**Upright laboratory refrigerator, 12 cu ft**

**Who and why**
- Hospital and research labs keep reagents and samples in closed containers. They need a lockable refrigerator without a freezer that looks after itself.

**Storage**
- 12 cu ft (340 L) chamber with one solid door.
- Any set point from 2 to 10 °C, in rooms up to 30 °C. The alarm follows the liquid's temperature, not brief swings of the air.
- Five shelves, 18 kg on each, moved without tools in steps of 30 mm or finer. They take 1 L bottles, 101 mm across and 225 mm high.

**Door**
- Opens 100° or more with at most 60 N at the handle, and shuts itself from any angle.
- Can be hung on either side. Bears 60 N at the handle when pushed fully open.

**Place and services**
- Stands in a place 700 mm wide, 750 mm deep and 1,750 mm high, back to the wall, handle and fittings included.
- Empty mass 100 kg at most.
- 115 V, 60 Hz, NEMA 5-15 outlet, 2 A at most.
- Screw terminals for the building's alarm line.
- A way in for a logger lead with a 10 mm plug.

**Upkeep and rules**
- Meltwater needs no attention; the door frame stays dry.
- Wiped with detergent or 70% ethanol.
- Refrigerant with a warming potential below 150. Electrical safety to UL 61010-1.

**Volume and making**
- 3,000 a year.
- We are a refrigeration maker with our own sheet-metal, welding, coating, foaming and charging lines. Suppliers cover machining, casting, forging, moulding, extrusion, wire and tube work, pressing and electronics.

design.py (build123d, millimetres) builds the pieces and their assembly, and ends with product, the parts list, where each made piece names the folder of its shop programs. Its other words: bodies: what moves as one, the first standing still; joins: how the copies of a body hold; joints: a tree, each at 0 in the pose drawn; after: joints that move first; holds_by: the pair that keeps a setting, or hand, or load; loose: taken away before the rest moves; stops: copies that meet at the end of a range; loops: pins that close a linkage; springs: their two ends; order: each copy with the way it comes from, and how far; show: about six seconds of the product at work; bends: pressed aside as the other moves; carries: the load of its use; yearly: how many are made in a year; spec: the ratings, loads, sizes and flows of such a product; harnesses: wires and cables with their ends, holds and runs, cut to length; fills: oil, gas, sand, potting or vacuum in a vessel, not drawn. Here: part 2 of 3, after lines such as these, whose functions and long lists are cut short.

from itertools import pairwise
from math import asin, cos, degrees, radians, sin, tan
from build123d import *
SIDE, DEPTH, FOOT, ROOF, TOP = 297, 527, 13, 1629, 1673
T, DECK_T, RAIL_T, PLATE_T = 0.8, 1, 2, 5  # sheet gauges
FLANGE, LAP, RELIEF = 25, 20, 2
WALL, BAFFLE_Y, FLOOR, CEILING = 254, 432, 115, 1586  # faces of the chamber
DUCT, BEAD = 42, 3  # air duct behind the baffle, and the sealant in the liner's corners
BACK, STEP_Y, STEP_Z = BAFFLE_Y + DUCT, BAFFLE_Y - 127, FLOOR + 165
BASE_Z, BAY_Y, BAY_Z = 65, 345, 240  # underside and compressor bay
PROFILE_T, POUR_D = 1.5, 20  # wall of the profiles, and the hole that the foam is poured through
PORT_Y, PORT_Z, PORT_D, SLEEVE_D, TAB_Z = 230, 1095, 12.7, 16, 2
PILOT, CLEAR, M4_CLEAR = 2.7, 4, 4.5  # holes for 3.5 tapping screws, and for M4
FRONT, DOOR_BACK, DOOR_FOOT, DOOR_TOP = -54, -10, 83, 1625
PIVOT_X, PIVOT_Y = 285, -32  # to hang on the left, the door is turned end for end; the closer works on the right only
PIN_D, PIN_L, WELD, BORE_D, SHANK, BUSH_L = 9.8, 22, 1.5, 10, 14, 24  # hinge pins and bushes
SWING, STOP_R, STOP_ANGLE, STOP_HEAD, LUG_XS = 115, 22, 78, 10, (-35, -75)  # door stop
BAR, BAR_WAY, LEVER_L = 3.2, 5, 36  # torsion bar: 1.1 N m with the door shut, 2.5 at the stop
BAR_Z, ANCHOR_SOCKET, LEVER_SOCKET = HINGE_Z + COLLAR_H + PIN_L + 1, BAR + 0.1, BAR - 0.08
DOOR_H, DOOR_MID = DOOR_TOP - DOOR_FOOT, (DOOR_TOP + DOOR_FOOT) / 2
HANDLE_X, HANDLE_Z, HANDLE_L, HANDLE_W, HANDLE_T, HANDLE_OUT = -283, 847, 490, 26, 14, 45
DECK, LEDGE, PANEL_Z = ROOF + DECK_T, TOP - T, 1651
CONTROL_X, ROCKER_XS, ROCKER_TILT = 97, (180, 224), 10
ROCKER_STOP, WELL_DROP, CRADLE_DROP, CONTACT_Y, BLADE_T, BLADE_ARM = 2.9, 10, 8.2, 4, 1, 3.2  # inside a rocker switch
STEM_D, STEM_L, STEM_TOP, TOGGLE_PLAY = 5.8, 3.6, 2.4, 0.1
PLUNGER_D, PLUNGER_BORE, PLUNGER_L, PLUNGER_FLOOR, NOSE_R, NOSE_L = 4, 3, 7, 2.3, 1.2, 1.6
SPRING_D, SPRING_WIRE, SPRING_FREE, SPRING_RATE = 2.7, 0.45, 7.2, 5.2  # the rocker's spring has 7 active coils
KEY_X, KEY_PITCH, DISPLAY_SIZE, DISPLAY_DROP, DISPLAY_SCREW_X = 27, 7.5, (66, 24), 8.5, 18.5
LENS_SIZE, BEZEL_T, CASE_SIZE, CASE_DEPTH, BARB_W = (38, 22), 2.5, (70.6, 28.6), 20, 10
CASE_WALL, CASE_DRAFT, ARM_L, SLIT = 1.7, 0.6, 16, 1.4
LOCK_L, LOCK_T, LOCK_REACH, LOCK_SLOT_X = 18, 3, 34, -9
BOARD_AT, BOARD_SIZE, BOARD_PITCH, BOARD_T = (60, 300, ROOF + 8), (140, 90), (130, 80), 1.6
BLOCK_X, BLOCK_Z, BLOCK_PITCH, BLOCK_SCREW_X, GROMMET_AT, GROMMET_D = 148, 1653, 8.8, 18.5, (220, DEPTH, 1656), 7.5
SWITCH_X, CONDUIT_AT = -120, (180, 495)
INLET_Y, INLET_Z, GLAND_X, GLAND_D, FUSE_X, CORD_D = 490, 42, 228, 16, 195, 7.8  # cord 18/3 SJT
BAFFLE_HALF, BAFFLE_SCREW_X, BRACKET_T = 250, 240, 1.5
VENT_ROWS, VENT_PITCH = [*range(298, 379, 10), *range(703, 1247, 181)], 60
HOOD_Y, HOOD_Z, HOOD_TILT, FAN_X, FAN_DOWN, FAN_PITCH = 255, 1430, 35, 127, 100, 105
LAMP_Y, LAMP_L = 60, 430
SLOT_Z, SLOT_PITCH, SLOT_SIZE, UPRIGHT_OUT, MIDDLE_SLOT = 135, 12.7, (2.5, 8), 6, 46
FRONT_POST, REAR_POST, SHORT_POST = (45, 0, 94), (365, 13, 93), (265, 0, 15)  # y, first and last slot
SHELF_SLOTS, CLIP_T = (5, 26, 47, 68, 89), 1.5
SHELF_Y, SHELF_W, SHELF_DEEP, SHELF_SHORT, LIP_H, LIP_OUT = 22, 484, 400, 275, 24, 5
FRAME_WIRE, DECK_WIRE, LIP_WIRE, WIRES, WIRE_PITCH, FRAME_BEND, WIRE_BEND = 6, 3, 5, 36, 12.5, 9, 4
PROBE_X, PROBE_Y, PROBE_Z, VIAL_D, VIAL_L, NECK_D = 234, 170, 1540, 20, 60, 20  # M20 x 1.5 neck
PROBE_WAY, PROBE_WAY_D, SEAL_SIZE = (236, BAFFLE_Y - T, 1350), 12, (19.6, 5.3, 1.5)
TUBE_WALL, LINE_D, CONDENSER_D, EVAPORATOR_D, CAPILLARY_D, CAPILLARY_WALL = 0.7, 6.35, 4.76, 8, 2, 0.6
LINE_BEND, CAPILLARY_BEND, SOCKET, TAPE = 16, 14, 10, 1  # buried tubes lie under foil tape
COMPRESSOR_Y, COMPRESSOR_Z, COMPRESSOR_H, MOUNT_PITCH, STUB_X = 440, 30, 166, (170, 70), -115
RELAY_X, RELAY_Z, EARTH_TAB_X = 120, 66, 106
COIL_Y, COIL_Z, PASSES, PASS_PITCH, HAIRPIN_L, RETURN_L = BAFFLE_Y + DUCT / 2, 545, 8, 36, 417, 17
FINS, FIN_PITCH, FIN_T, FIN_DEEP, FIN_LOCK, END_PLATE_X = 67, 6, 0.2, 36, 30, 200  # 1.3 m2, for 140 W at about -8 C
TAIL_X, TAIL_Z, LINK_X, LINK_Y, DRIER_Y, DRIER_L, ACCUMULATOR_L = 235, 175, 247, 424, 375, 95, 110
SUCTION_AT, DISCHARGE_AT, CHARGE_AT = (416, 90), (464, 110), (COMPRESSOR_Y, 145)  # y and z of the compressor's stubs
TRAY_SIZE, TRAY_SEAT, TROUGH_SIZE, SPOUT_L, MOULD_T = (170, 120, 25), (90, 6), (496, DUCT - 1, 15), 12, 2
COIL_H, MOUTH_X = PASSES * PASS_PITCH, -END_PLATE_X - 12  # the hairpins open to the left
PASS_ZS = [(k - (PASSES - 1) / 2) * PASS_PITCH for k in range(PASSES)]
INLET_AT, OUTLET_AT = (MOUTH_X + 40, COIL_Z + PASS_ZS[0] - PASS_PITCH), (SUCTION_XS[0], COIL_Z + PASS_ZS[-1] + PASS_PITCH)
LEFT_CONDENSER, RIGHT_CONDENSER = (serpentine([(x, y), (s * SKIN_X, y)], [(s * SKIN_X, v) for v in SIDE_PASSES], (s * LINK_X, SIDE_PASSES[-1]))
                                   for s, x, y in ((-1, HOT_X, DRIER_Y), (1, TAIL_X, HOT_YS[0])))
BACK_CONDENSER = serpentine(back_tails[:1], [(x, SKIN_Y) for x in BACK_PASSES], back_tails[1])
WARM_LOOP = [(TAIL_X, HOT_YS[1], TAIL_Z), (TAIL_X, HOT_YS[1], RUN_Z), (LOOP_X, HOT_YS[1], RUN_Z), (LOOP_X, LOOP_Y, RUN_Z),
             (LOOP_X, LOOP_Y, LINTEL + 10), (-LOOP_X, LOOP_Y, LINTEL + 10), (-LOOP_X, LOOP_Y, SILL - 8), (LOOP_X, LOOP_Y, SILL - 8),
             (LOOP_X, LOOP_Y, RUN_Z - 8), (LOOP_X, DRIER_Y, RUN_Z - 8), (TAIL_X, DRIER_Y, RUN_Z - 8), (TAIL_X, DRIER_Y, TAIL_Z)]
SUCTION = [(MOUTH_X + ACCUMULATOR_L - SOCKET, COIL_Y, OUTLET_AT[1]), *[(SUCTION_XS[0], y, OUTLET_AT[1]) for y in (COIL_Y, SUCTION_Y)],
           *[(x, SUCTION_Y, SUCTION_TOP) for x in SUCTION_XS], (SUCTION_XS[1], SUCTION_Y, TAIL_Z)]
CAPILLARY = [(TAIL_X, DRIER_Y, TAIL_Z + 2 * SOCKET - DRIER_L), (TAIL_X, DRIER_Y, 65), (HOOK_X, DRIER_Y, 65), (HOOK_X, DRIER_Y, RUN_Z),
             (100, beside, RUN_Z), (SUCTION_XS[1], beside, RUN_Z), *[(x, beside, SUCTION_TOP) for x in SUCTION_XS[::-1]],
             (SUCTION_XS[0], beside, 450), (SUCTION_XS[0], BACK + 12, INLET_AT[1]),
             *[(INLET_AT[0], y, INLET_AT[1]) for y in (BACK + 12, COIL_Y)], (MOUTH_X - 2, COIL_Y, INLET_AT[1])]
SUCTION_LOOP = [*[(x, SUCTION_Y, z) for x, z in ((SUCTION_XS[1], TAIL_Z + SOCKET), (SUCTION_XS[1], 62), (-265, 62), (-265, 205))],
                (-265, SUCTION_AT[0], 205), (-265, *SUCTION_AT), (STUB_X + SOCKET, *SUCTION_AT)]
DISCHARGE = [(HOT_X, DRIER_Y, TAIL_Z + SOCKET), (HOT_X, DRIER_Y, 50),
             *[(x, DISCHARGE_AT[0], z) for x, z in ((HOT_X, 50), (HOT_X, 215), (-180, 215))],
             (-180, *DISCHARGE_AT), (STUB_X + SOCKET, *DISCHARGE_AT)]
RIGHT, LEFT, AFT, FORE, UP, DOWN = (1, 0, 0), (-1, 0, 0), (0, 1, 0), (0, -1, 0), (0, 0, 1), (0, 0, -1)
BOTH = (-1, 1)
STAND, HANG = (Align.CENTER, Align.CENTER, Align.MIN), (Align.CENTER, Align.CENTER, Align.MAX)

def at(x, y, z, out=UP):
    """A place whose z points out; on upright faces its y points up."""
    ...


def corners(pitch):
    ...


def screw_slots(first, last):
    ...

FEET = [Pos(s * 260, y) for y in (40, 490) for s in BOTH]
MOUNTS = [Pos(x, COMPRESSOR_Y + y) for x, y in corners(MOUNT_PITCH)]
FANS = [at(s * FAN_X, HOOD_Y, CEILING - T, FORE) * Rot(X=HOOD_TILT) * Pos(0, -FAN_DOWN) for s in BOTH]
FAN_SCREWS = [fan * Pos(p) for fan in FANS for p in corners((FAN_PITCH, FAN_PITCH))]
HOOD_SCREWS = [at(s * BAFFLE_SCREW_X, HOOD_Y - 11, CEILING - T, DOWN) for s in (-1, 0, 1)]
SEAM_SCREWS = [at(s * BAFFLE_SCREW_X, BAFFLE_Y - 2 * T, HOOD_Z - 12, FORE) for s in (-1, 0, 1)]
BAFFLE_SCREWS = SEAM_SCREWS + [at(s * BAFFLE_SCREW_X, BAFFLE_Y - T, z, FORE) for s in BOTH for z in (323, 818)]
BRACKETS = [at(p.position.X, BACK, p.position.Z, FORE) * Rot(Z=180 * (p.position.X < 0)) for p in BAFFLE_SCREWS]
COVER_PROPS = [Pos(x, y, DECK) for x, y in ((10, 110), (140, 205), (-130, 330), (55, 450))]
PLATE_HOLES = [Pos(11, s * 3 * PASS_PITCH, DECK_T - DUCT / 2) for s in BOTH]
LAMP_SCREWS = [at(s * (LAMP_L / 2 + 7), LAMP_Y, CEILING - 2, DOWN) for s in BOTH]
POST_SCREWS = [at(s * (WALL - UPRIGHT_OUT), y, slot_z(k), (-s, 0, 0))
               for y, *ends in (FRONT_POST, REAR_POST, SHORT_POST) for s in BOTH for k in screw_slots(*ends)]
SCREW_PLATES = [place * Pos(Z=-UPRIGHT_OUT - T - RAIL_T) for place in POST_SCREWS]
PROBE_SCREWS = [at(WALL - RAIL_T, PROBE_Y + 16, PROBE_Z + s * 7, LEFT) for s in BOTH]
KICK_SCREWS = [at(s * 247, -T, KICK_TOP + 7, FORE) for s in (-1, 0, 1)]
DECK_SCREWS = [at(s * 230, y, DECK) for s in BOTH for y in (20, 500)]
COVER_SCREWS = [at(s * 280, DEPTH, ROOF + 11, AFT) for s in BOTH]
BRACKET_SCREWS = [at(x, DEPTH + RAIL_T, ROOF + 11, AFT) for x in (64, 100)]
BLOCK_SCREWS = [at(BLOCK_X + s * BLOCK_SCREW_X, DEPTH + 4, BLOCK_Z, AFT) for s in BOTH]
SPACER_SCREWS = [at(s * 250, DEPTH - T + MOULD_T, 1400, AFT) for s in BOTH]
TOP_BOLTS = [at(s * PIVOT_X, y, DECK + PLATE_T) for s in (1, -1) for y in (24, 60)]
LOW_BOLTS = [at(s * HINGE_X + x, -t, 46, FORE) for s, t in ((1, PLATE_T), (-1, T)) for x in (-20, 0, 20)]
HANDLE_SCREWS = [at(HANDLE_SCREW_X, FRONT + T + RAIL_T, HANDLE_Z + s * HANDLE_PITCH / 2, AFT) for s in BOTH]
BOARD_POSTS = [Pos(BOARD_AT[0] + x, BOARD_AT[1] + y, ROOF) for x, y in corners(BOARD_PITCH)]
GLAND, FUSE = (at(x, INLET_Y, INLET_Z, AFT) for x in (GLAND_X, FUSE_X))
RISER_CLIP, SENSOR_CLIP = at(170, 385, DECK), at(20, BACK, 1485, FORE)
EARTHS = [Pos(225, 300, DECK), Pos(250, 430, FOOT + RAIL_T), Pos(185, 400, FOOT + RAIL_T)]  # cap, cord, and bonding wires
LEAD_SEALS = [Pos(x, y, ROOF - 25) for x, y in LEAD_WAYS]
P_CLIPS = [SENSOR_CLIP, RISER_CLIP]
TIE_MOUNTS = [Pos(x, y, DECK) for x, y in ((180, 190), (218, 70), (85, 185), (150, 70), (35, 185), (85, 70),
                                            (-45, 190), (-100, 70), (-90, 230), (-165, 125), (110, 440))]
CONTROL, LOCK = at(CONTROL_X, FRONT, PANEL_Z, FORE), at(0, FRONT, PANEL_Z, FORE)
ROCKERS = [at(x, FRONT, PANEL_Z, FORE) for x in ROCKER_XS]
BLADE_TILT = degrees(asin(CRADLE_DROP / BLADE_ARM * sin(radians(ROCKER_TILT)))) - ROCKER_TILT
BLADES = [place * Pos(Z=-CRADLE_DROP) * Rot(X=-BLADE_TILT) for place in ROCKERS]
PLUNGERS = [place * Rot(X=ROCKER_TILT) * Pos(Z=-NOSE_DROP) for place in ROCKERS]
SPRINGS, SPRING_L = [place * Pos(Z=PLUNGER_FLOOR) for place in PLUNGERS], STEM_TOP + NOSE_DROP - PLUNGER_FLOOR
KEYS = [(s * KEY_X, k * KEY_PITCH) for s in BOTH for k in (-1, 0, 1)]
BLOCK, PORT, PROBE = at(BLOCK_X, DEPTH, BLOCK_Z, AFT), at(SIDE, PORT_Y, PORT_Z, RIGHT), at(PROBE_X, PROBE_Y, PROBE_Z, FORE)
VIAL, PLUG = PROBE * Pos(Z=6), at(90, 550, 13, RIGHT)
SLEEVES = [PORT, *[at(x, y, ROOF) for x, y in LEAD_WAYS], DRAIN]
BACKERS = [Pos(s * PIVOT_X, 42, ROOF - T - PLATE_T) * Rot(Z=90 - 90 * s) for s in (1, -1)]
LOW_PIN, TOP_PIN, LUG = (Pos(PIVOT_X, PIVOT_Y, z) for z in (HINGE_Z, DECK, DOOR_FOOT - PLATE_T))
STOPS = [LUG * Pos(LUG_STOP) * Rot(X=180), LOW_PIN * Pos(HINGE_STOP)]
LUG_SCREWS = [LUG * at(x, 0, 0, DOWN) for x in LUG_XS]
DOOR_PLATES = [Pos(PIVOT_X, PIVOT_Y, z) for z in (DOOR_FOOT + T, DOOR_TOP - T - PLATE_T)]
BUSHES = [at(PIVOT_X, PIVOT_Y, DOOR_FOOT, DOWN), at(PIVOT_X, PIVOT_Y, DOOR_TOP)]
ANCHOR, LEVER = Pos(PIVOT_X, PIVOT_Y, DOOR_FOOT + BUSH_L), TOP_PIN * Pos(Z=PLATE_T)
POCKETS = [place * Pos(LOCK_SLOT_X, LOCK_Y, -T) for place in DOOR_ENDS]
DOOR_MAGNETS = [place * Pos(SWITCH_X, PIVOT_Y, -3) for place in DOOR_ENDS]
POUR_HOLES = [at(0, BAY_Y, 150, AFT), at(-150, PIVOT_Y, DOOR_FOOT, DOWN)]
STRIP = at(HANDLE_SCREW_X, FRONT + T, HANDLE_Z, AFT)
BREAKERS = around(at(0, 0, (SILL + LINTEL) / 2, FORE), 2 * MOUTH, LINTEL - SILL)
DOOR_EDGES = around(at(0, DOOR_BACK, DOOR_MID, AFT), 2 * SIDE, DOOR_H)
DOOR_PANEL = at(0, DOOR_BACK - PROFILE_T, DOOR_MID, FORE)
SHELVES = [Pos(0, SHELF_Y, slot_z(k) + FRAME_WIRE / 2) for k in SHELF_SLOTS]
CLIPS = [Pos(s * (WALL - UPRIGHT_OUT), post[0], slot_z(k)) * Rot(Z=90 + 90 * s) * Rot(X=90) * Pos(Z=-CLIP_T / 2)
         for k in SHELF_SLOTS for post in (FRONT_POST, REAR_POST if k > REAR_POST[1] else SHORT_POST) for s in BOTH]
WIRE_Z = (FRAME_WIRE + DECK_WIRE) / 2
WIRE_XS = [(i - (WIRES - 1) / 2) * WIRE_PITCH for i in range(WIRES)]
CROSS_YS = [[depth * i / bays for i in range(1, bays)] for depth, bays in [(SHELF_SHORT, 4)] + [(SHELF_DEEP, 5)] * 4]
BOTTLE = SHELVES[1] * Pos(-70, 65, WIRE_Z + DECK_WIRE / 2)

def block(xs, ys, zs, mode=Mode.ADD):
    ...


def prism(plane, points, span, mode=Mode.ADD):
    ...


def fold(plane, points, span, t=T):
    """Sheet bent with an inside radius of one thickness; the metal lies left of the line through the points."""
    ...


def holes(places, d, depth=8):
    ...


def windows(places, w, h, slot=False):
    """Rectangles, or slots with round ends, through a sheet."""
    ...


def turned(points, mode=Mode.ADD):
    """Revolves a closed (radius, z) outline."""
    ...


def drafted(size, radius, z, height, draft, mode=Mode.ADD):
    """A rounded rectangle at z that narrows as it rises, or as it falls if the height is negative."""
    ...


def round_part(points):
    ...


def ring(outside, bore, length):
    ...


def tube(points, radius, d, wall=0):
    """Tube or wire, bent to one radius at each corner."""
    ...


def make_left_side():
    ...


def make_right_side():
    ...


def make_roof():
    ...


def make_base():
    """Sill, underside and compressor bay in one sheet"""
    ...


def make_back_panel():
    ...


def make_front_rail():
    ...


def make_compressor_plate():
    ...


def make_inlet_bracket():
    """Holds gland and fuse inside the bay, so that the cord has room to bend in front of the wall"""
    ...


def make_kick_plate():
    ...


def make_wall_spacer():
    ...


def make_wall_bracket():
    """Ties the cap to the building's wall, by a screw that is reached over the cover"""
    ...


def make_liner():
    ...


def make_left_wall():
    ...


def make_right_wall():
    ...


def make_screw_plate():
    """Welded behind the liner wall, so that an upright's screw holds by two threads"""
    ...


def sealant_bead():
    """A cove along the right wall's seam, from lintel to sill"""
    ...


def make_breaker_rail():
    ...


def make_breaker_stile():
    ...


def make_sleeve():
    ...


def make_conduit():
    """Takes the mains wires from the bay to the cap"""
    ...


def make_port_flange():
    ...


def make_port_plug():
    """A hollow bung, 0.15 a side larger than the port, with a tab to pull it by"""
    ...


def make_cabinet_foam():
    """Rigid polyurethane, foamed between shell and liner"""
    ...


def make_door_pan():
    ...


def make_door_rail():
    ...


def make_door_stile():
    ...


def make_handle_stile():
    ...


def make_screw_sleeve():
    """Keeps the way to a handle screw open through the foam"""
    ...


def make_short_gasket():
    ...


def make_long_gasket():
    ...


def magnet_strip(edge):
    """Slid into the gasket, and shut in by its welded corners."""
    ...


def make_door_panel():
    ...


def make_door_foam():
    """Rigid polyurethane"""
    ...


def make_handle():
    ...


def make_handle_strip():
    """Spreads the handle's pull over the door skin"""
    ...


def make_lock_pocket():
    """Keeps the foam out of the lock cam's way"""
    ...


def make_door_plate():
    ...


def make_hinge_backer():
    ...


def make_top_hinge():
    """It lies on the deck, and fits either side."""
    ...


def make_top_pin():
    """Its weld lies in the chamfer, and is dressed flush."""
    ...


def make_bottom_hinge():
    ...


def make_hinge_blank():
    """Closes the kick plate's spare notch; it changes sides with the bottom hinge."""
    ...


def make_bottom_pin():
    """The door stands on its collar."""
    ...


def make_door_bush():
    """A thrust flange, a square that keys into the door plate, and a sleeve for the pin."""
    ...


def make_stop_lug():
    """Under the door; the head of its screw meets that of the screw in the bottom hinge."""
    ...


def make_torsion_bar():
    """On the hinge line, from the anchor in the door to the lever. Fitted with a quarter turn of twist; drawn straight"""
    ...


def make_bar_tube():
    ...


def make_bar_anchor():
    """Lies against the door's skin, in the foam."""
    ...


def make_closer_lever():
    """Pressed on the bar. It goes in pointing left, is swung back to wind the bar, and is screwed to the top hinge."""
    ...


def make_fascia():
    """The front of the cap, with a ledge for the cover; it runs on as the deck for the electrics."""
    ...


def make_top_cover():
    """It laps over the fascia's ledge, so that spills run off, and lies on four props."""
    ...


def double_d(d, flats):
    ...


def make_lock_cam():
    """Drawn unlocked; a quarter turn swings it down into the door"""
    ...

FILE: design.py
def make_controller_case():
    w, h = CASE_SIZE
    with BuildPart() as part:
        drafted((78, 36), 1.5, 0, BEZEL_T, 0)
        drafted(CASE_SIZE, 2, 0, -CASE_DEPTH, CASE_DRAFT)
        drafted((w - 2 * CASE_WALL, h - 2 * CASE_WALL), 0.5, 0, -CASE_DEPTH, -CASE_DRAFT, Mode.SUBTRACT)
        for s in BOTH:  # slits free an arm at each end, whose barb snaps behind the fascia
            wall = (s * (w / 2 - 3), s * w)
            block(wall, (-BARB_W / 2, BARB_W / 2), (-SLIT, 0), Mode.SUBTRACT)
            for side in BOTH:
                block(wall, (side * BARB_W / 2, side * (BARB_W / 2 + SLIT)), (-ARM_L, 0), Mode.SUBTRACT)
            prism(Plane.XZ, [(s * (w / 2 - 0.5), -SLIT), (s * (w / 2 + 0.9), -SLIT), (s * (w / 2 - 0.5), -6)], (-BARB_W / 2, BARB_W / 2))
        with GridLocations(2 * DISPLAY_SCREW_X, 0, 2, 1):
            Cone(2.3, 2.45, DISPLAY_DROP, align=HANG)
            with Locations((0, 0, -DISPLAY_DROP)):
                Hole(0.85, 6)
        windows([Pos()], 30, 16)
        drafted([size + 0.2 for size in LENS_SIZE], 1.1, BEZEL_T - 1, 1, 0, Mode.SUBTRACT)
        holes(KEYS, 4.5, BEZEL_T)
    return part.part


def plate(size, radius, thickness, places=(), d=0):
    with BuildPart() as part:
        drafted(size, radius, 0, thickness, 0)
        if places:
            holes(places, d)
    return part.part


def make_display_window():
    return plate(LENS_SIZE, 1, 1)


def make_display_board():
    return plate(DISPLAY_SIZE, 1, BOARD_T, [(s * DISPLAY_SCREW_X, 0) for s in BOTH], 2.7)


def make_main_board():
    return plate(BOARD_SIZE, 1, BOARD_T, corners(BOARD_PITCH), 3.2)


# Air path
def make_fan_housing():
    top, face = CEILING - T, BAFFLE_Y - 2 * T
    with BuildPart() as part:
        fold(Plane.YZ, [(HOOD_Y - LAP, top), (HOOD_Y, top), (HOOD_Y + (top - HOOD_Z) * tan(radians(HOOD_TILT)), HOOD_Z),
                        (face, HOOD_Z), (face, HOOD_Z - 22)], (-BAFFLE_HALF, BAFFLE_HALF))
        with BuildSketch(*FANS):  # four rings on diagonal spokes
            for r in (57, 46, 35, 24):
                Circle(r)
                Circle(r - 7, mode=Mode.SUBTRACT)
            for angle in (45, -45):
                Rectangle(120, 5, rotation=angle, mode=Mode.SUBTRACT)
        extrude(amount=-T, mode=Mode.SUBTRACT)
        holes(HOOD_SCREWS + SEAM_SCREWS, CLEAR)
        holes(FAN_SCREWS, 5.5)
    return part.part


def make_baffle():
    face = BAFFLE_Y - T
    with BuildPart() as part:
        fold(Plane.XY, [(-BAFFLE_HALF, BACK - 1), (-BAFFLE_HALF, face), (BAFFLE_HALF, face), (BAFFLE_HALF, BACK - 1)], (STEP_Z + 5, HOOD_Z))
        windows([at((i - 3.5) * VENT_PITCH, face, z, FORE) for i in range(8) for z in VENT_ROWS], 40, 4.5, slot=True)
        holes(BAFFLE_SCREWS, CLEAR)
        holes([at(*PROBE_WAY, FORE)], PROBE_WAY_D)
    return part.part


def make_z_bracket():
    """Welded to the liner it carries the baffle, and to the deck the cover"""
    with BuildPart() as part:
        fold(Plane.XZ, [(-28, 0), (-11, 0), (-11, DUCT - BRACKET_T), (7, DUCT - BRACKET_T)], (-10, 10), BRACKET_T)
        holes([(0, 0, DUCT)], PILOT)
    return part.part


# Shelving
def upright(first, last):
    """A slotted channel that stands on z = 0; y = 0 is the height of slot 0."""
    screws = screw_slots(first, last)
    with BuildPart() as part:
        fold(Plane.XZ, [(8, 0), (8, UPRIGHT_OUT), (-8, UPRIGHT_OUT), (-8, 0)], (first * SLOT_PITCH - 10, last * SLOT_PITCH + 10), DECK_T)
        windows([Pos(0, k * SLOT_PITCH, UPRIGHT_OUT) for k in range(first, last) if k not in screws], *SLOT_SIZE)
        holes([(0, k * SLOT_PITCH, UPRIGHT_OUT) for k in screws], CLEAR)
    return part.part


def make_front_upright():
    return upright(*FRONT_POST[1:])


def make_rear_upright():
    return upright(*REAR_POST[1:])


def make_short_upright():
    return upright(*SHORT_POST[1:])


SEAT, TOE = -SLOT_SIZE[1] / 2, -SLOT_SIZE[1] / 2 - 2 * SLOT_PITCH
CLIP = [(-4.2, 0), (-4.2, SEAT - 3), (-1.6, SEAT - 3), (-1.6, SEAT), (0, SEAT),
        (0, -8.8), (3.4, -8.8), (3.4, -20.2), (0, -20.2),  # notch for the head of an upright's middle screw
        (0, TOE + 4),
        (-4.2, TOE + 4), (-4.2, TOE), (3, TOE), (22, SEAT), (22, 0), (15, 0), (15, FRAME_WIRE), (11, FRAME_WIRE), (11, 0)]
CLIP_CORNER = 0.4


def make_shelf_clip():
    """A gusset: its hook hangs in one slot, its toe stands in the next but one, and its nose keeps the shelf from sliding off."""
    with BuildPart() as part:
        with BuildSketch() as shape:
            Polygon(*CLIP, align=None)
            fillet([v for v in shape.vertices() if abs(v.X) > 0.1], CLIP_CORNER)
        extrude(amount=CLIP_T)
    return part.part


def frame_line(depth):
    """The ends are butt-welded at the back; they are drawn 0.2 apart, as bent"""
    x = SHELF_W / 2
    return [(0.1, depth, 0), (x, depth, 0), (x, 0, 0), (-x, 0, 0), (-x, depth, 0), (-0.1, depth, 0)]


def wire_line(depth):
    return [(0, depth + 2, WIRE_Z), (0, -LIP_OUT, WIRE_Z), (0, -LIP_OUT, LIP_H)]


def make_shelf_frame():
    return tube(frame_line(SHELF_DEEP), FRAME_BEND, FRAME_WIRE)


def make_short_frame():
    return tube(frame_line(SHELF_SHORT), FRAME_BEND, FRAME_WIRE)


def make_shelf_wire():
    return tube(wire_line(SHELF_DEEP), WIRE_BEND, DECK_WIRE)


def make_short_wire():
    return tube(wire_line(SHELF_SHORT), WIRE_BEND, DECK_WIRE)


def straight_wire(d, length):
    with BuildPart() as part:
        Cylinder(d / 2, length, rotation=(0, 90, 0))
    return part.part


def make_cross_wire():
    return straight_wire(FRAME_WIRE, SHELF_W - FRAME_WIRE)


def make_lip_wire():
    return straight_wire(LIP_WIRE, (WIRES - 1) * WIRE_PITCH + 2 * DECK_WIRE)


# Buffered probe
def make_probe_bracket():
    """Behind the bottle's foot"""
    with BuildPart() as part:
        fold(Plane.XY, [(PROBE_X - 12, PROBE_Y), (WALL, PROBE_Y), (WALL, PROBE_Y + 25)], (PROBE_Z - 18, PROBE_Z + 18), RAIL_T)
        holes(PROBE_SCREWS, CLEAR)
        holes([PROBE], M4_CLEAR)
    return part.part


def make_bottle_foot():
    """A bolt is captive in its floor: a thumb nut frees the bottle, to be opened upright"""
    r = VIAL_D / 2 + 0.1
    with BuildPart() as part:
        turned([(M4_CLEAR / 2, 0), (18.5, 0), (18.3, 2), (14, 3), (r + 1.8, 12), (r + 0.06, 12),
                (r, 6), (r - 1, 6), (r - 1.2, 3), (5.7, 3), (5.5, 5.5), (M4_CLEAR / 2, 5.5)])
        with BuildSketch(Plane.XY.offset(3)):
            RegularPolygon(3.55, 6, major_radius=False)
        extrude(amount=3, mode=Mode.SUBTRACT)
    return part.part


def make_probe_bottle():
    r, neck = VIAL_D / 2, NECK_D / 2
    return round_part([(0, 0), (r, 0), (r + 0.5, VIAL_L - 10), (neck, VIAL_L - 10), (neck, VIAL_L), (7.9, VIAL_L), (6.8, 2.5), (0, 2.5)])


def make_bottle_cap():
    with BuildPart() as part:
        turned([(3.1, 1.2), (NECK_D / 2, 1.2), (NECK_D / 2, -9), (12.8, -9), (12.6, 3.2), (3.1, 3.2)])
        with Locations((0, 0, -9)), PolarLocations(12.5, 24):
            Cone(0.8, 0.6, 11, align=STAND)
    return part.part


def make_cap_seal():
    """Squeezed on the bottle's rim and round the probe"""
    return ring(*SEAL_SIZE)


# Cooling circuit
def make_left_condenser():
    return tube(LEFT_CONDENSER, LINE_BEND, CONDENSER_D, TUBE_WALL)


def make_back_condenser():
    return tube(BACK_CONDENSER, LINE_BEND, CONDENSER_D, TUBE_WALL)


def make_right_condenser():
    return tube(RIGHT_CONDENSER, LINE_BEND, CONDENSER_D, TUBE_WALL)


def make_warm_loop():
    return tube(WARM_LOOP, LINE_BEND, CONDENSER_D, TUBE_WALL)


def u_tube(d, leg):
    """A half circle about the origin, with its legs along x."""
    r = PASS_PITCH / 2
    with BuildPart() as part:
        with BuildLine():
            Line((leg, r), (0, r))
            CenterArc((0, 0), r, 90, 180)
            Line((0, -r), (leg, -r))
        with BuildSketch(Plane((leg, r, 0), z_dir=LEFT)):
            Circle(d / 2)
            Circle(d / 2 - TUBE_WALL, mode=Mode.SUBTRACT)
        sweep()
    return part.part


def make_hairpin():
    return u_tube(EVAPORATOR_D, HAIRPIN_L)


def make_return_bend():
    return u_tube(LINE_D, RETURN_L)


FIN_HOLE, PACK_L = EVAPORATOR_D - 0.05, (FINS - 1) * FIN_PITCH + FIN_T


def make_fin_pack():
    """Fins stacked along z; flanges at their corners space them and lock them together."""
    with BuildPart() as part:
        with Locations(*[(0, 0, k * FIN_PITCH) for k in range(FINS)]):
            Box(FIN_DEEP, COIL_H, FIN_T, align=STAND)
        with GridLocations(FIN_DEEP - FIN_T, COIL_H - FIN_LOCK, 2, 2):
            Box(FIN_T, FIN_LOCK, PACK_L, align=STAND)
        holes([(0, z) for z in PASS_ZS], FIN_HOLE, PACK_L)
    return part.part


def make_suction_line():
    return tube(SUCTION, LINE_BEND, EVAPORATOR_D, TUBE_WALL)


def make_suction_loop():
    return tube(SUCTION_LOOP, LINE_BEND, LINE_D, TUBE_WALL)


def make_discharge_line():
    return tube(DISCHARGE, LINE_BEND, LINE_D, TUBE_WALL)


def make_capillary():
    return tube(CAPILLARY, CAPILLARY_BEND, CAPILLARY_D, CAPILLARY_WALL)


def make_capillary_bush():
    return ring(4.9, CAPILLARY_D + 0.1, SOCKET)


STUB_L, STUB_FLAT = 70, 12


def make_charging_stub():
    """Pinched shut after charging."""
    neck = STUB_L - STUB_FLAT - 1.2 * LINE_D
    with BuildPart() as part:
        add(ring(LINE_D, LINE_D - 2 * TUBE_WALL, neck))
        with BuildSketch(Plane.XY.offset(neck)):
            Circle(LINE_D / 2)
        with BuildSketch(Plane.XY.offset(STUB_L - STUB_FLAT)) as flat:
            SlotOverall(9.6, 2 * TUBE_WALL, rotation=90)
        loft()
        extrude(flat.sketch, STUB_FLAT)
    return part.part


def make_end_plate():
    with BuildPart() as part:
        fold(Plane.XZ, [(0, FIN_DEEP / 2), (0, -DUCT / 2), (LAP, -DUCT / 2)], (-COIL_H / 2, COIL_H / 2), DECK_T)
        holes([at(0, z, 0, RIGHT) for z in PASS_ZS], EVAPORATOR_D + 0.2)
        holes(PLATE_HOLES, CLEAR)
    return part.part


DAM_SIZE = (BAFFLE_HALF - END_PLATE_X - 2, DUCT - 2 * DECK_T, 10)


def make_air_dam():
    """Closes the duct beside the coil."""
    with BuildPart() as part:
        Box(*DAM_SIZE, align=(Align.MIN, Align.CENTER, Align.MIN))
    return part.part


def dish(size):
    length, width, height = size
    drafted(size, 8, height, -height, 3)
    drafted((length - 2 * MOULD_T, width - 2 * MOULD_T), 8 - MOULD_T, height, MOULD_T - height, 3, Mode.SUBTRACT)


def make_drain_trough():
    """As wide as the duct; its rear rim is sealed to the liner, and its spout stands in the drain sleeve."""
    with BuildPart() as part:
        dish(TROUGH_SIZE)
        Cone(6, 6.2, SPOUT_L, align=HANG)
        turned([(0, MOULD_T), (4.6, MOULD_T), (4.3, -SPOUT_L), (0, -SPOUT_L)], Mode.SUBTRACT)
    return part.part


OVERFLOW, OVERFLOW_SIZE = at(-TRAY_SIZE[0] / 2, -40, TRAY_SIZE[2], LEFT), (12, 6)


def make_drain_tray():
    """Clips over the seat on the warm compressor; lifted by 10, it comes out at the back. It overflows away from the wiring."""
    x, z = TRAY_SEAT[0] / 2 + 0.1, -TRAY_SEAT[1]
    clip = [(x, 0), (x, z + 0.1), (x - 0.5, z - 0.5), (x + 0.5, z - 3), (x + 1.3, z - 3), (x + 1.5, 0)]
    tab = [(x, 0), (x + 0.2, z), (x + 1.3, z), (x + 1.5, 0)]
    with BuildPart() as part:
        dish(TRAY_SIZE)
        for plane, outline in ((Plane.XZ, clip), (Plane.YZ, tab)):
            for s in BOTH:
                prism(plane, [(s * u, v) for u, v in outline], (-BARB_W / 2, BARB_W / 2))
        windows([OVERFLOW], *OVERFLOW_SIZE)
    return part.part


# Bought units
def make_compressor():
    with BuildPart() as part:
        with BuildSketch(Plane.XY.offset(2)):
            SlotOverall(165, 145)
        extrude(amount=COMPRESSOR_H - 11)
        fillet(part.edges().group_by(Axis.Z)[-1], 50)
        fillet(part.edges().group_by(Axis.Z)[0], 35)
        with BuildSketch(Plane.XY.offset(95)):  # welded seam
            SlotOverall(170, 150)
        extrude(amount=6)
        add(plate((196, 96), 12, 3, corners(MOUNT_PITCH), 16))
        with Locations((0, 0, COMPRESSOR_H)):  # seat for the tray
            Cylinder(30, 15, align=HANG)
            Box(TRAY_SEAT[0], *TRAY_SEAT, align=HANG)
        with Locations(at(75, 0, RELAY_Z, RIGHT)):  # hermetic terminal
            Cylinder(10, 23, align=STAND)
        block((95, EARTH_TAB_X), (-2.4, 2.4), (1, 1.8))
        stubs = [at(STUB_X, y - COMPRESSOR_Y, z - COMPRESSOR_Z, LEFT) for y, z in (SUCTION_AT, DISCHARGE_AT, CHARGE_AT)]
        with Locations(*stubs):
            Cylinder(4, 45, align=HANG)
        holes(stubs, 6.5, 30)
    return part.part


def make_start_relay():
    """The plastic box of the compressor's relay, protector and supply terminals."""
    with BuildPart() as part:
        block((86, RELAY_X), (-22, 22), (RELAY_Z - 26, RELAY_Z + 26))
        holes([at(86, 0, RELAY_Z, LEFT)], 19.95, 12)
    return part.part


def make_compressor_mount():
    return round_part([(3.2, 0), (13, 0), (13, 15), (8, 15), (8, 18), (10, 18), (8, 23), (3.2, 23)])


def spun_shell(d, length, first, last):
    """A copper vessel, necked at each end to the socket for a tube."""
    r, a, b = d / 2, first / 2 + 0.05, last / 2 + 0.05
    inside = [(a, 0), (a, SOCKET - 2), (r - 0.8, 20), (r - 0.8, length - 20), (b, length - SOCKET + 2), (b, length)]
    return round_part(inside + [(x + 0.8, z) for x, z in inside[::-1]])


def putty_pad(*tubes):
    """Kneaded round the tubes, over the slot that their bent ends came through."""
    with BuildPart() as part:
        drafted((64, 22), 5, 0, 3, 0)
        for x, d in zip((19, -19), tubes):
            holes([(x, 0)], d)
    return part.part


def hole_plug(d, sheet):
    r = d / 2
    return round_part([(0, 1), (r + 1.5, 1), (r + 2, 0), (r, 0), (r, -sheet), (r + 0.4, -sheet), (r - 0.4, -4), (r - 1, -4), (r - 1, 0), (0, 0)])


def make_fuse_holder():
    with BuildPart() as part:
        turned([(0, 9), (5.5, 9), (5.5, 3), (7.5, 3), (7.5, 0), (6.2, 0), (6.2, -2.2), (6.8, -2.2), (6, -7), (6, -26), (0, -26)])
        for s in BOTH:
            block((-2.4, 2.4), (s * 3.1, s * 3.9), (-33, -26))  # 4.8 tab
    return part.part


def make_fan_frame():
    with BuildPart() as part:
        drafted((120, 120), 6, 0, -25, 0)
        Hole(58)
        with Locations((0, 0, -25)):
            Cylinder(21, 4, align=STAND)
            with PolarLocations(0, 2, 45, 180):
                Box(118, 5, 3, align=STAND)
            Cylinder(4, 18, align=STAND)
        holes(corners((FAN_PITCH, FAN_PITCH)), 4.3, 25)
    return part.part


def make_fan_rotor():
    with BuildPart() as part:
        turned([(0, -2), (20, -2), (20, -20.9), (4.05, -20.9), (4.05, -7), (0, -7)])
        with Locations((0, 0, -11)), PolarLocations(36, 7):
            Box(38, 24, 1.2, rotation=(35, 0, 0))
    return part.part


def make_lamp():
    with BuildPart() as part:
        Box(LAMP_L, 20, 10, align=HANG)
        fillet(part.edges().filter_by(Axis.X).group_by(Axis.Z)[0], 6)
        Box(LAMP_L + 28, 20, 2, align=HANG)
        holes([(screw.position.X, 0, 0) for screw in LAMP_SCREWS], CLEAR)
    return part.part


def make_lock_barrel():
    with BuildPart() as part:
        with BuildSketch():
            SlotOverall(30, 19)
        extrude(amount=3)
        chamfer(part.edges().group_by(Axis.Z)[-1], 1.2)
        extrude(double_d(19, 16), 0.2 - LOCK_L)
        Hole(6.5)
    return part.part


def make_lock_plug():
    with BuildPart() as part:
        turned([(0, 4.5), (7, 4.5), (7.5, 3), (6.45, 3), (6.45, -LOCK_L), (0, -LOCK_L)])
        block((-3, 3), (-3, 3), (0, 0.1 - LOCK_L - LOCK_T))
        block((-4, 4), (-1, 1), (-10, 5), Mode.SUBTRACT)  # keyway
        holes([(0, 0, -LOCK_L)], 4, 7)
    return part.part


def make_rocker_body():
    with BuildPart() as part:
        Box(15, 21, 2, align=STAND)
        Box(12.8, 19, 11, align=HANG)
        for s in BOTH:
            prism(Plane.YZ, [(s * 9.4, -1.2), (s * 10.1, -1.2), (s * 9.4, -6)], (-3, 3))  # snap wing
            block((-2.4, 2.4), (s * 3.1, s * 3.9), (-18, -11))  # 4.8 tab
        block((-5.2, 5.2), (-8.5, 8.5), (-ROCKER_STOP, 2), Mode.SUBTRACT)  # its floor stops the rocker just after the blade lands
        block((-5.2, 5.2), (-6, 6), (-WELL_DROP, 0), Mode.SUBTRACT)
        prism(Plane.YZ, [(-0.8, -WELL_DROP), (0.8, -WELL_DROP), (0, -CRADLE_DROP)], (-2.4, 2.4))  # knife-edge cradle
        block((-2.4, 2.4), (0, 3.9), (-WELL_DROP, 0.3 - WELL_DROP))  # its strap to the upper tab
        for s in BOTH:
            block((s * (BLADE_T / 2 + TOGGLE_PLAY), s * 2.4), (-2, 2), (-WELL_DROP, 1.5 - CRADLE_DROP))  # cheek beside the blade
            with Locations(Pos(Z=-CRADLE_DROP) * Rot(X=-s * BLADE_TILT) * Pos(Y=s * CONTACT_Y)):
                Cylinder(0.9, 1.2, align=HANG)  # contact on the lower tab, rest on the upper
        holes([at(0, 0, 0, RIGHT)], 2.1, 6)
    return part.part


def make_rocker():
    with BuildPart() as part:
        prism(Plane.YZ, [(-7.5, -1.5), (7.5, -1.5), (7.5, 4.2), (0, 3.4), (-7.5, 4.2)], (-5, 5))
        Cylinder(1, 11.8, rotation=(0, 90, 0))
        Cylinder(STEM_D / 2, STEM_L, align=HANG)
        with Locations((0, 0, STEM_TOP)):
            Cylinder(PLUNGER_D / 2 + TOGGLE_PLAY, STEM_TOP + STEM_L, align=HANG, mode=Mode.SUBTRACT)
    return part.part


def make_rocker_plunger():
    """A thimble round the spring; its round nose lies along x, at the origin."""
    with BuildPart() as part:
        with Locations((0, 0, PLUNGER_L)):
            Cylinder(PLUNGER_D / 2, PLUNGER_L - NOSE_L, align=HANG)
            Hole(PLUNGER_BORE / 2, PLUNGER_L - PLUNGER_FLOOR)
        Box(PLUNGER_BORE, 1.2, NOSE_L, align=STAND)  # neck
        Cylinder(NOSE_R, PLUNGER_BORE, rotation=(0, 90, 0))
    return part.part


def make_contact_blade():
    """It rocks on its notch, at the origin; the plunger sits in its open eye and throws it over centre."""
    with BuildPart() as part:
        with BuildSketch(Plane.YZ):
            Polygon((0, 0), (0.7, -0.7), (2, 0), (CONTACT_Y + 1, 0), (CONTACT_Y + 1, 1.5), (2, 1.5),
                    (2, BLADE_ARM + 0.6), (0, BLADE_ARM + 0.6), align=None)
            mirror(about=Plane.YZ)
            with Locations((0, BLADE_ARM + TOGGLE_PLAY / 2)):
                Circle(NOSE_R + TOGGLE_PLAY / 2, mode=Mode.SUBTRACT)
        extrude(amount=BLADE_T / 2, both=True)
    return part.part


def make_key_switch():
    with BuildPart() as part:
        Box(6, 6, 3.5, align=STAND)
        turned([(0, 1.2), (2.4, 1.2), (2.4, 2.5), (1.8, 2.5), (1.8, 3.5), (0, 3.5)], Mode.SUBTRACT)
    return part.part


def make_key():
    return round_part([(0, 1.5), (2.3, 1.5), (2.3, 2.5), (1.75, 2.5), (1.75, 12), (0, 12)])


def make_terminal_block():
    with BuildPart() as part:
        Box(46, 22, 16, align=STAND)
        with Locations((0, 0, 8)), GridLocations(BLOCK_PITCH, 0, 3, 1):
            Box(7.4, 22, 8, align=STAND, mode=Mode.SUBTRACT)
            Hole(2, 4)
        with Locations(*(BLOCK.inverse() * screw for screw in BLOCK_SCREWS)):
            Cylinder(4.15, 12, align=STAND, mode=Mode.SUBTRACT)
            Hole(CLEAR / 2)
    return part.part


def make_terminal():
    with BuildPart() as part:
        Box(7.3, 19, 1.5, align=STAND)
        Cylinder(2.03, 4, align=HANG)
        with GridLocations(0, 11, 1, 2):
            Cylinder(2.8, 4, align=STAND)
    return part.part


def make_terminal_cover():
    with BuildPart() as part:
        Box(46, 22, 1.2, align=STAND)
        with GridLocations(2 * BLOCK_SCREW_X, 0, 2, 1):
            add(ring(8.36, 6, -4))
    return part.part


def make_door_switch():
    return round_part([(0, -2.3), (4.5, -2.3), (5.2, -1.2), (4.7, -1.2), (4.7, 0), (6, 0), (6, 14), (0, 14)])


def make_cord_gland():
    with BuildPart() as part:
        add(hexagon(19, 3.5, d=GLAND_D, length=8))
        turned([(0, 0), (7.6, 0), (7.6, 5.5), (10.6, 5.5), (10.6, 19), (7.6, 25), (0, 25)])
        Hole(CORD_D / 2)
    return part.part


def make_p_clip():
    """The screw is at the origin; the loop runs along y."""
    with BuildPart() as part:
        block((-6, 10), (-5, 5), (0, 2))
        with Locations(at(10, 0, 4, FORE)):
            Cylinder(4, 10)
            Hole(3)
        Hole(CLEAR / 2)
    return part.part


def make_tie_mount():
    with BuildPart() as part:
        Box(19, 19, 1.5, align=STAND)
        Box(5, 10, 4.5, align=STAND)
        block((-3, 3), (-2, 2), (1.5, 3.2), Mode.SUBTRACT)
    return part.part


def grommet(bore, hole):
    r = hole / 2
    return round_part([(bore / 2, 1.6), (r + 0.8, 1.6), (r + 1.8, 0), (r, 0), (r, -T), (r + 1.8, -T), (r + 0.8, -T - 1.6), (bore / 2, -T - 1.6)])


def make_foot():
    return round_part([(0, 0), (20, 0), (20, 7), (8, 10), (8, FOOT), (4, FOOT), (4, 40), (0, 40)])


def make_mains_plug():
    """NEMA 5-15P: blades 6.35 x 1.5 at 12.7, earth pin 4.75."""
    with BuildPart() as part:
        drafted((28, 26), 8, 0, -40, 0)
        for s in BOTH:
            block((s * 5.6, s * 7.1), (-7.2, -0.85), (0, 16))
        with Locations((0, 7.9)):
            Cylinder(2.38, 21, align=STAND)
    return part.part


def make_reagent_bottle():
    return round_part([(0, 0), (44, 0), (48, 4), (48, 145), (43, 163), (30, 176), (15, 182), (15, 194), (18, 194), (18, 210), (0, 210)])


def screw(d, length, head, height):
    return round_part([(0, -length), (d / 2, -length), (d / 2, 0), (head / 2, 0), (head / 2, 0.8 * height),
                       (0.4 * head, height), (0, height)])


def hexagon(flats, height, bore=0, d=0, length=0):
    """A nut, or with a shank a bolt."""
    with BuildPart() as part:
        with BuildSketch():
            RegularPolygon(flats / 2, 6, major_radius=False)
        extrude(amount=height)
        Hole(bore / 2) if bore else Cylinder(d / 2, length, align=HANG)
    return part.part


def clinch_nut(d, shank, body, height):
    return round_part([(d / 2, -0.9), (shank / 2, -0.9), (shank / 2, 0), (body / 2, 0), (body / 2, height), (d / 2, height)])


def copies(piece, places):
    return [place * piece for place in places]


def posts(post):
    return [at(s * WALL, post[0], SLOT_Z, (-s, 0, 0)) for s in BOTH]


if __name__ == "__main__":
    tapping = screw(3.5, 9.5, 6.6, 2.9)
    assembly = Compound(children=[
        Pos() * make_left_side(),  # Left side-1
        Pos() * make_right_side(),  # Right side-1
        Pos() * make_roof(),  # Roof-1
        Pos() * make_base(),  # Base-1
        Pos() * make_back_panel(),  # Back panel-1
        Pos() * make_front_rail(),  # Front rail-1
        Pos() * make_compressor_plate(),  # Compressor plate-1
        *copies(hexagon(14, 6.5, 8), [Pos(Z=FOOT + RAIL_T) * foot for foot in FEET]),  # Weld nut
        *copies(make_foot(), FEET),  # Foot
        Pos() * make_kick_plate(),  # Kick plate-1
        *copies(tapping, KICK_SCREWS),  # Kick screw

        *copies(make_wall_spacer(), SPACER_SCREWS),  # Wall spacer
        *copies(tapping, SPACER_SCREWS),  # Spacer screw
        Pos() * make_wall_bracket(),  # Wall bracket-1
        *copies(tapping, BRACKET_SCREWS),  # Bracket screw
        Pos() * make_liner(),  # Liner-1
        Pos() * make_left_wall(),  # Left wall-1
        Pos() * make_right_wall(),  # Right wall-1
        *copies(make_screw_plate(), SCREW_PLATES),  # Screw plate
        Pos() * sealant_bead().mirror(Plane.YZ),  # Left sealant-1
        Pos() * sealant_bead(),  # Right sealant-1
        *copies(make_breaker_rail(), BREAKERS[:2]),  # Breaker rail
        *copies(make_breaker_stile(), BREAKERS[2:]),  # Breaker stile
        *copies(make_sleeve(), SLEEVES),  # Sleeve
        Pos(*CONDUIT_AT, BAY_Z - 5) * make_conduit(),  # Conduit-1
        *copies(make_port_flange(), [PORT, at(WALL, PORT_Y, PORT_Z, LEFT)]),  # Port flange
        PORT * Pos(Z=3) * make_port_plug(),  # Port plug-1
        Pos() * make_cabinet_foam(),  # Cabinet foam-1
        *copies(hole_plug(POUR_D, T), POUR_HOLES),  # Pour plug
        Pos() * make_door_pan(),  # Door pan-1
        *copies(make_door_rail(), DOOR_EDGES[:2]),  # Door rail
        DOOR_EDGES[2] * make_handle_stile(),  # Handle stile-1
        DOOR_EDGES[3] * make_door_stile(),  # Door stile-1
        *copies(make_short_gasket(), DOOR_EDGES[:2]),  # Short gasket
        *copies(make_long_gasket(), DOOR_EDGES[2:]),  # Long gasket
        *copies(magnet_strip(2 * SIDE), DOOR_EDGES[:2]),  # Short magnet
        *copies(magnet_strip(DOOR_H), DOOR_EDGES[2:]),  # Long magnet
        DOOR_PANEL * make_door_panel(),  # Door panel-1
        Pos() * make_door_foam(),  # Door foam-1
        at(HANDLE_X, FRONT, HANDLE_Z, FORE) * Rot(Z=90) * make_handle(),  # Handle-1
        STRIP * make_handle_strip(),  # Handle strip-1
        *copies(make_screw_sleeve(), HANDLE_SCREWS),  # Screw sleeve
        *copies(screw(4, 10, 7, 4), HANDLE_SCREWS),  # Handle screw
        *copies(make_lock_pocket(), POCKETS),  # Lock pocket
        *copies(ring(10, 0, 3), DOOR_MAGNETS),  # Switch magnet
        *copies(make_door_plate(), DOOR_PLATES),  # Door plate
        *copies(make_door_bush(), BUSHES),  # Door bush
        *copies(make_hinge_backer(), BACKERS),  # Hinge backer
        TOP_PIN * make_top_hinge(),  # Top hinge-1
        TOP_PIN * Rot(X=180) * make_top_pin(),  # Top pin-1
        Pos(-PIVOT_X, PIVOT_Y, DECK) * Rot(X=180) * Pos(Z=DECK_T) * hole_plug(BORE_D + 1, DECK_T),  # Deck plug-1
        Pos() * make_bottom_hinge(),  # Bottom hinge-1
        LOW_PIN * make_bottom_pin(),  # Bottom pin-1
        LOW_PIN * at(0, 0, -PLATE_T, DOWN) * hexagon(13, 5.3, d=8, length=12),  # Pin bolt-1
        Pos() * make_hinge_blank(),  # Hinge blank-1
        *copies(hexagon(8, 3.5, d=5, length=12), LOW_BOLTS + TOP_BOLTS[:2]),  # Hinge bolt
        *copies(clinch_nut(5, 6.4, 8.7, 2), [at(bolt.position.X, RAIL_T, bolt.position.Z, AFT) for bolt in LOW_BOLTS]),  # Hinge nut
        LUG * make_stop_lug(),  # Stop lug-1
        *copies(screw(5, 12, 9.5, 2.75), LUG_SCREWS),  # Lug screw
        *copies(ring(9.9, 6.1, 1.6), STOPS),  # Stop washer
        *copies(screw(6, 6, STOP_HEAD, 6), [place * Pos(Z=1.6) for place in STOPS]),  # Stop screw
        Pos(PIVOT_X, PIVOT_Y, BAR_Z) * make_torsion_bar(),  # Torsion bar-1
        ANCHOR * make_bar_anchor(),  # Bar anchor-1
        ANCHOR * Pos(Z=PLATE_T) * make_bar_tube(),  # Bar tube-1
        LEVER * make_closer_lever(),  # Closer lever-1
        LEVER * Pos(0, LEVER_L, PLATE_T) * ring(9, 4.3, 0.8),  # Closer washer-1
        LEVER * Pos(0, LEVER_L, PLATE_T + 0.8) * screw(4, 10, 7, 4),  # Closer screw-1
        Pos() * make_fascia(),  # Fascia-1
        *copies(tapping, DECK_SCREWS),  # Deck screw
        *copies(make_z_bracket(), COVER_PROPS),  # Cover prop
        Pos() * make_top_cover(),  # Top cover-1
        *copies(ring(7, 3.7, 1.2), COVER_SCREWS),  # Cover washer
        *copies(tapping, [place * Pos(Z=1.2) for place in COVER_SCREWS]),  # Cover screw
        LOCK * make_lock_barrel(),  # Lock barrel-1
        LOCK * make_lock_plug(),  # Lock plug-1
        LOCK * Pos(Z=-DECK_T - 3) * hexagon(22, 3, 19),  # Lock nut-1
        LOCK * Pos(Z=-LOCK_L - LOCK_T) * make_lock_cam(),  # Lock cam-1
        LOCK * Pos(Z=-LOCK_L - LOCK_T) * Rot(X=180) * screw(4, 8, 8, 3.1),  # Cam screw-1
        CONTROL * make_controller_case(),  # Controller case-1
        CONTROL * Pos(Z=BEZEL_T - 1) * make_display_window(),  # Display window-1
        CONTROL * Pos(Z=-DISPLAY_DROP - BOARD_T) * make_display_board(),  # Display board-1
        *copies(screw(2.2, 6.5, 4.2, 1.8), [CONTROL * at(s * DISPLAY_SCREW_X, 0, -DISPLAY_DROP - BOARD_T, DOWN) for s in BOTH]),  # Display screw
        *copies(make_key_switch(), [CONTROL * Pos(*key, -DISPLAY_DROP) for key in KEYS]),  # Key switch
        *copies(make_key(), [CONTROL * Pos(*key, -DISPLAY_DROP) for key in KEYS]),  # Key
        *copies(make_rocker_body(), ROCKERS),  # Rocker switch
        *copies(make_rocker(), [place * Rot(X=ROCKER_TILT) for place in ROCKERS]),  # Rocker
        *copies(ring(SPRING_D, SPRING_D - 2 * SPRING_WIRE, SPRING_L), SPRINGS),  # Rocker spring
        *copies(make_rocker_plunger(), PLUNGERS),  # Rocker plunger
        *copies(make_contact_blade(), BLADES),  # Contact blade
        Pos(BOARD_AT) * make_main_board(),  # Main board-1
        *copies(ring(4.2, 3, 8), BOARD_POSTS),  # Standoff
        *copies(screw(3, 6, 5.6, 2.4), [post * Pos(Z=8 + BOARD_T) for post in BOARD_POSTS]),  # Board screw
        *copies(ring(4, 0, 12), [place * Pos(Z=-t) for place, t in zip(EARTHS, (DECK_T, RAIL_T, RAIL_T))]),  # Earth stud
        *copies(ring(8, 4.3, 1.5), EARTHS),  # Earth washer
        *copies(hexagon(7, 3.2, 4), [place * Pos(Z=1.5) for place in EARTHS]),  # Earth nut
        LEAD_SEALS[0] * ring(PORT_D, 4.8, 10),  # Loom putty-1
        LEAD_SEALS[1] * ring(PORT_D, 2.8, 10),  # Lead putty-1
        Pos(SWITCH_X, PIVOT_Y, DECK) * make_door_switch(),  # Door switch-1
        BLOCK * make_terminal_block(),  # Terminal block-1
        *copies(make_terminal(), [BLOCK * Pos(k * BLOCK_PITCH, 0, 8) for k in (-1, 0, 1)]),  # Terminal
        BLOCK * Pos(Z=16) * make_terminal_cover(),  # Terminal cover-1
        *copies(tapping, BLOCK_SCREWS),  # Block screw
        at(*GROMMET_AT, AFT) * grommet(5, GROMMET_D),  # Grommet-1
        at(*PROBE_WAY, FORE) * grommet(9, PROBE_WAY_D),  # Probe grommet-1
        *copies(make_p_clip(), P_CLIPS),  # Cable clamp
        *copies(tapping, [clip * Pos(Z=2) for clip in P_CLIPS]),  # Clamp screw
        *copies(make_tie_mount(), TIE_MOUNTS),  # Tie mount
        Pos() * make_inlet_bracket(),  # Inlet bracket-1
        FUSE * make_fuse_holder(),  # Fuse holder-1
        GLAND * make_cord_gland(),  # Cord gland-1
        GLAND * Pos(Z=-RAIL_T - 4) * hexagon(22, 4, GLAND_D),  # Gland nut-1
        PLUG * make_mains_plug(),  # Mains plug-1
        Pos() * make_fan_housing(),  # Fan housing-1
        *copies(tapping, HOOD_SCREWS),  # Housing screw
        *copies(make_fan_frame(), [fan * Pos(Z=-T) for fan in FANS]),  # Fan
        *copies(make_fan_rotor(), [fan * Pos(Z=-T) for fan in FANS]),  # Fan rotor
        *copies(screw(4.8, 13, 9.1, 4), FAN_SCREWS),  # Fan screw
        Pos() * make_baffle(),  # Baffle-1
        *copies(make_z_bracket(), BRACKETS),  # Baffle bracket
        *copies(tapping, BAFFLE_SCREWS),  # Baffle screw
        Pos(0, LAMP_Y, CEILING) * make_lamp(),  # LED lamp-1
        *copies(tapping, LAMP_SCREWS),  # Ceiling screw
        SENSOR_CLIP * at(10, -15, 4, AFT) * ring(6, 0, 30),  # Air sensor-1
        Pos() * make_probe_bracket(),  # Probe bracket-1
        *copies(tapping, PROBE_SCREWS),  # Probe screw
        PROBE * Pos(Z=3) * hexagon(7, 2.8, d=4, length=12),  # Foot bolt-1
        PROBE * at(0, 0, -RAIL_T, DOWN) * round_part([(2, 0), (4, 0), (4, 5.2), (8, 5.2), (8, 9.2), (2, 9.2)]),  # Thumb nut-1
        PROBE * make_bottle_foot(),  # Bottle foot-1
        VIAL * make_probe_bottle(),  # Probe bottle-1
        VIAL * Pos(Z=VIAL_L - 0.3) * make_cap_seal(),  # Cap seal-1
        VIAL * Pos(Z=VIAL_L) * make_bottle_cap(),  # Bottle cap-1
        VIAL * Pos(Z=15) * ring(6, 0, 60),  # Probe-1
        *copies(make_front_upright(), posts(FRONT_POST)),  # Front upright
        *copies(make_rear_upright(), posts(REAR_POST)),  # Rear upright
        *copies(make_short_upright(), posts(SHORT_POST)),  # Short upright
        *copies(screw(3.5, 13, 6.6, 2.9), POST_SCREWS),  # Upright screw
        *copies(make_shelf_clip(), CLIPS),  # Shelf clip
        SHELVES[0] * make_short_frame(),  # Short frame-1
        *copies(make_short_wire(), [SHELVES[0] * Pos(X=x) for x in WIRE_XS]),  # Short wire
        *copies(make_shelf_frame(), SHELVES[1:]),  # Shelf frame
        *copies(make_shelf_wire(), [shelf * Pos(X=x) for shelf in SHELVES[1:] for x in WIRE_XS]),  # Shelf wire
        *copies(make_cross_wire(), [shelf * Pos(Y=y) for shelf, ys in zip(SHELVES, CROSS_YS) for y in ys]),  # Cross wire
        *copies(make_lip_wire(), [shelf * Pos(0, -LIP_OUT, LIP_H + LIP_WIRE / 2) for shelf in SHELVES]),  # Lip wire
        BOTTLE * make_reagent_bottle(),  # Reagent bottle-1
        Pos(0, COMPRESSOR_Y, COMPRESSOR_Z) * make_compressor(),  # Compressor-1
        Pos(0, COMPRESSOR_Y, COMPRESSOR_Z) * make_start_relay(),  # Start relay-1
        *copies(make_compressor_mount(), [Pos(Z=FOOT + RAIL_T) * m for m in MOUNTS]),  # Rubber mount
        *copies(ring(18, 6.4, 1.6), [Pos(Z=COMPRESSOR_Z + 8) * m for m in MOUNTS]),  # Mount washer
        *copies(hexagon(10, 4, d=6, length=30), [Pos(Z=COMPRESSOR_Z + 9.6) * m for m in MOUNTS]),  # Mount bolt
        *copies(clinch_nut(6, 8.7, 11, 4), [m * at(0, 0, FOOT, DOWN) for m in MOUNTS]),  # Mount nut
        Pos() * make_left_condenser(),  # Left condenser-1
        Pos() * make_back_condenser(),  # Back condenser-1
        Pos() * make_right_condenser(),  # Right condenser-1
        Pos() * make_warm_loop(),  # Warm loop-1
        Pos(TAIL_X, DRIER_Y, TAIL_Z + SOCKET - DRIER_L) * spun_shell(19, DRIER_L, CAPILLARY_D, CONDENSER_D),  # Drier-1
        Pos() * make_capillary(),  # Capillary-1
        at(MOUTH_X, COIL_Y, INLET_AT[1], RIGHT) * make_capillary_bush(),  # Capillary bush-1
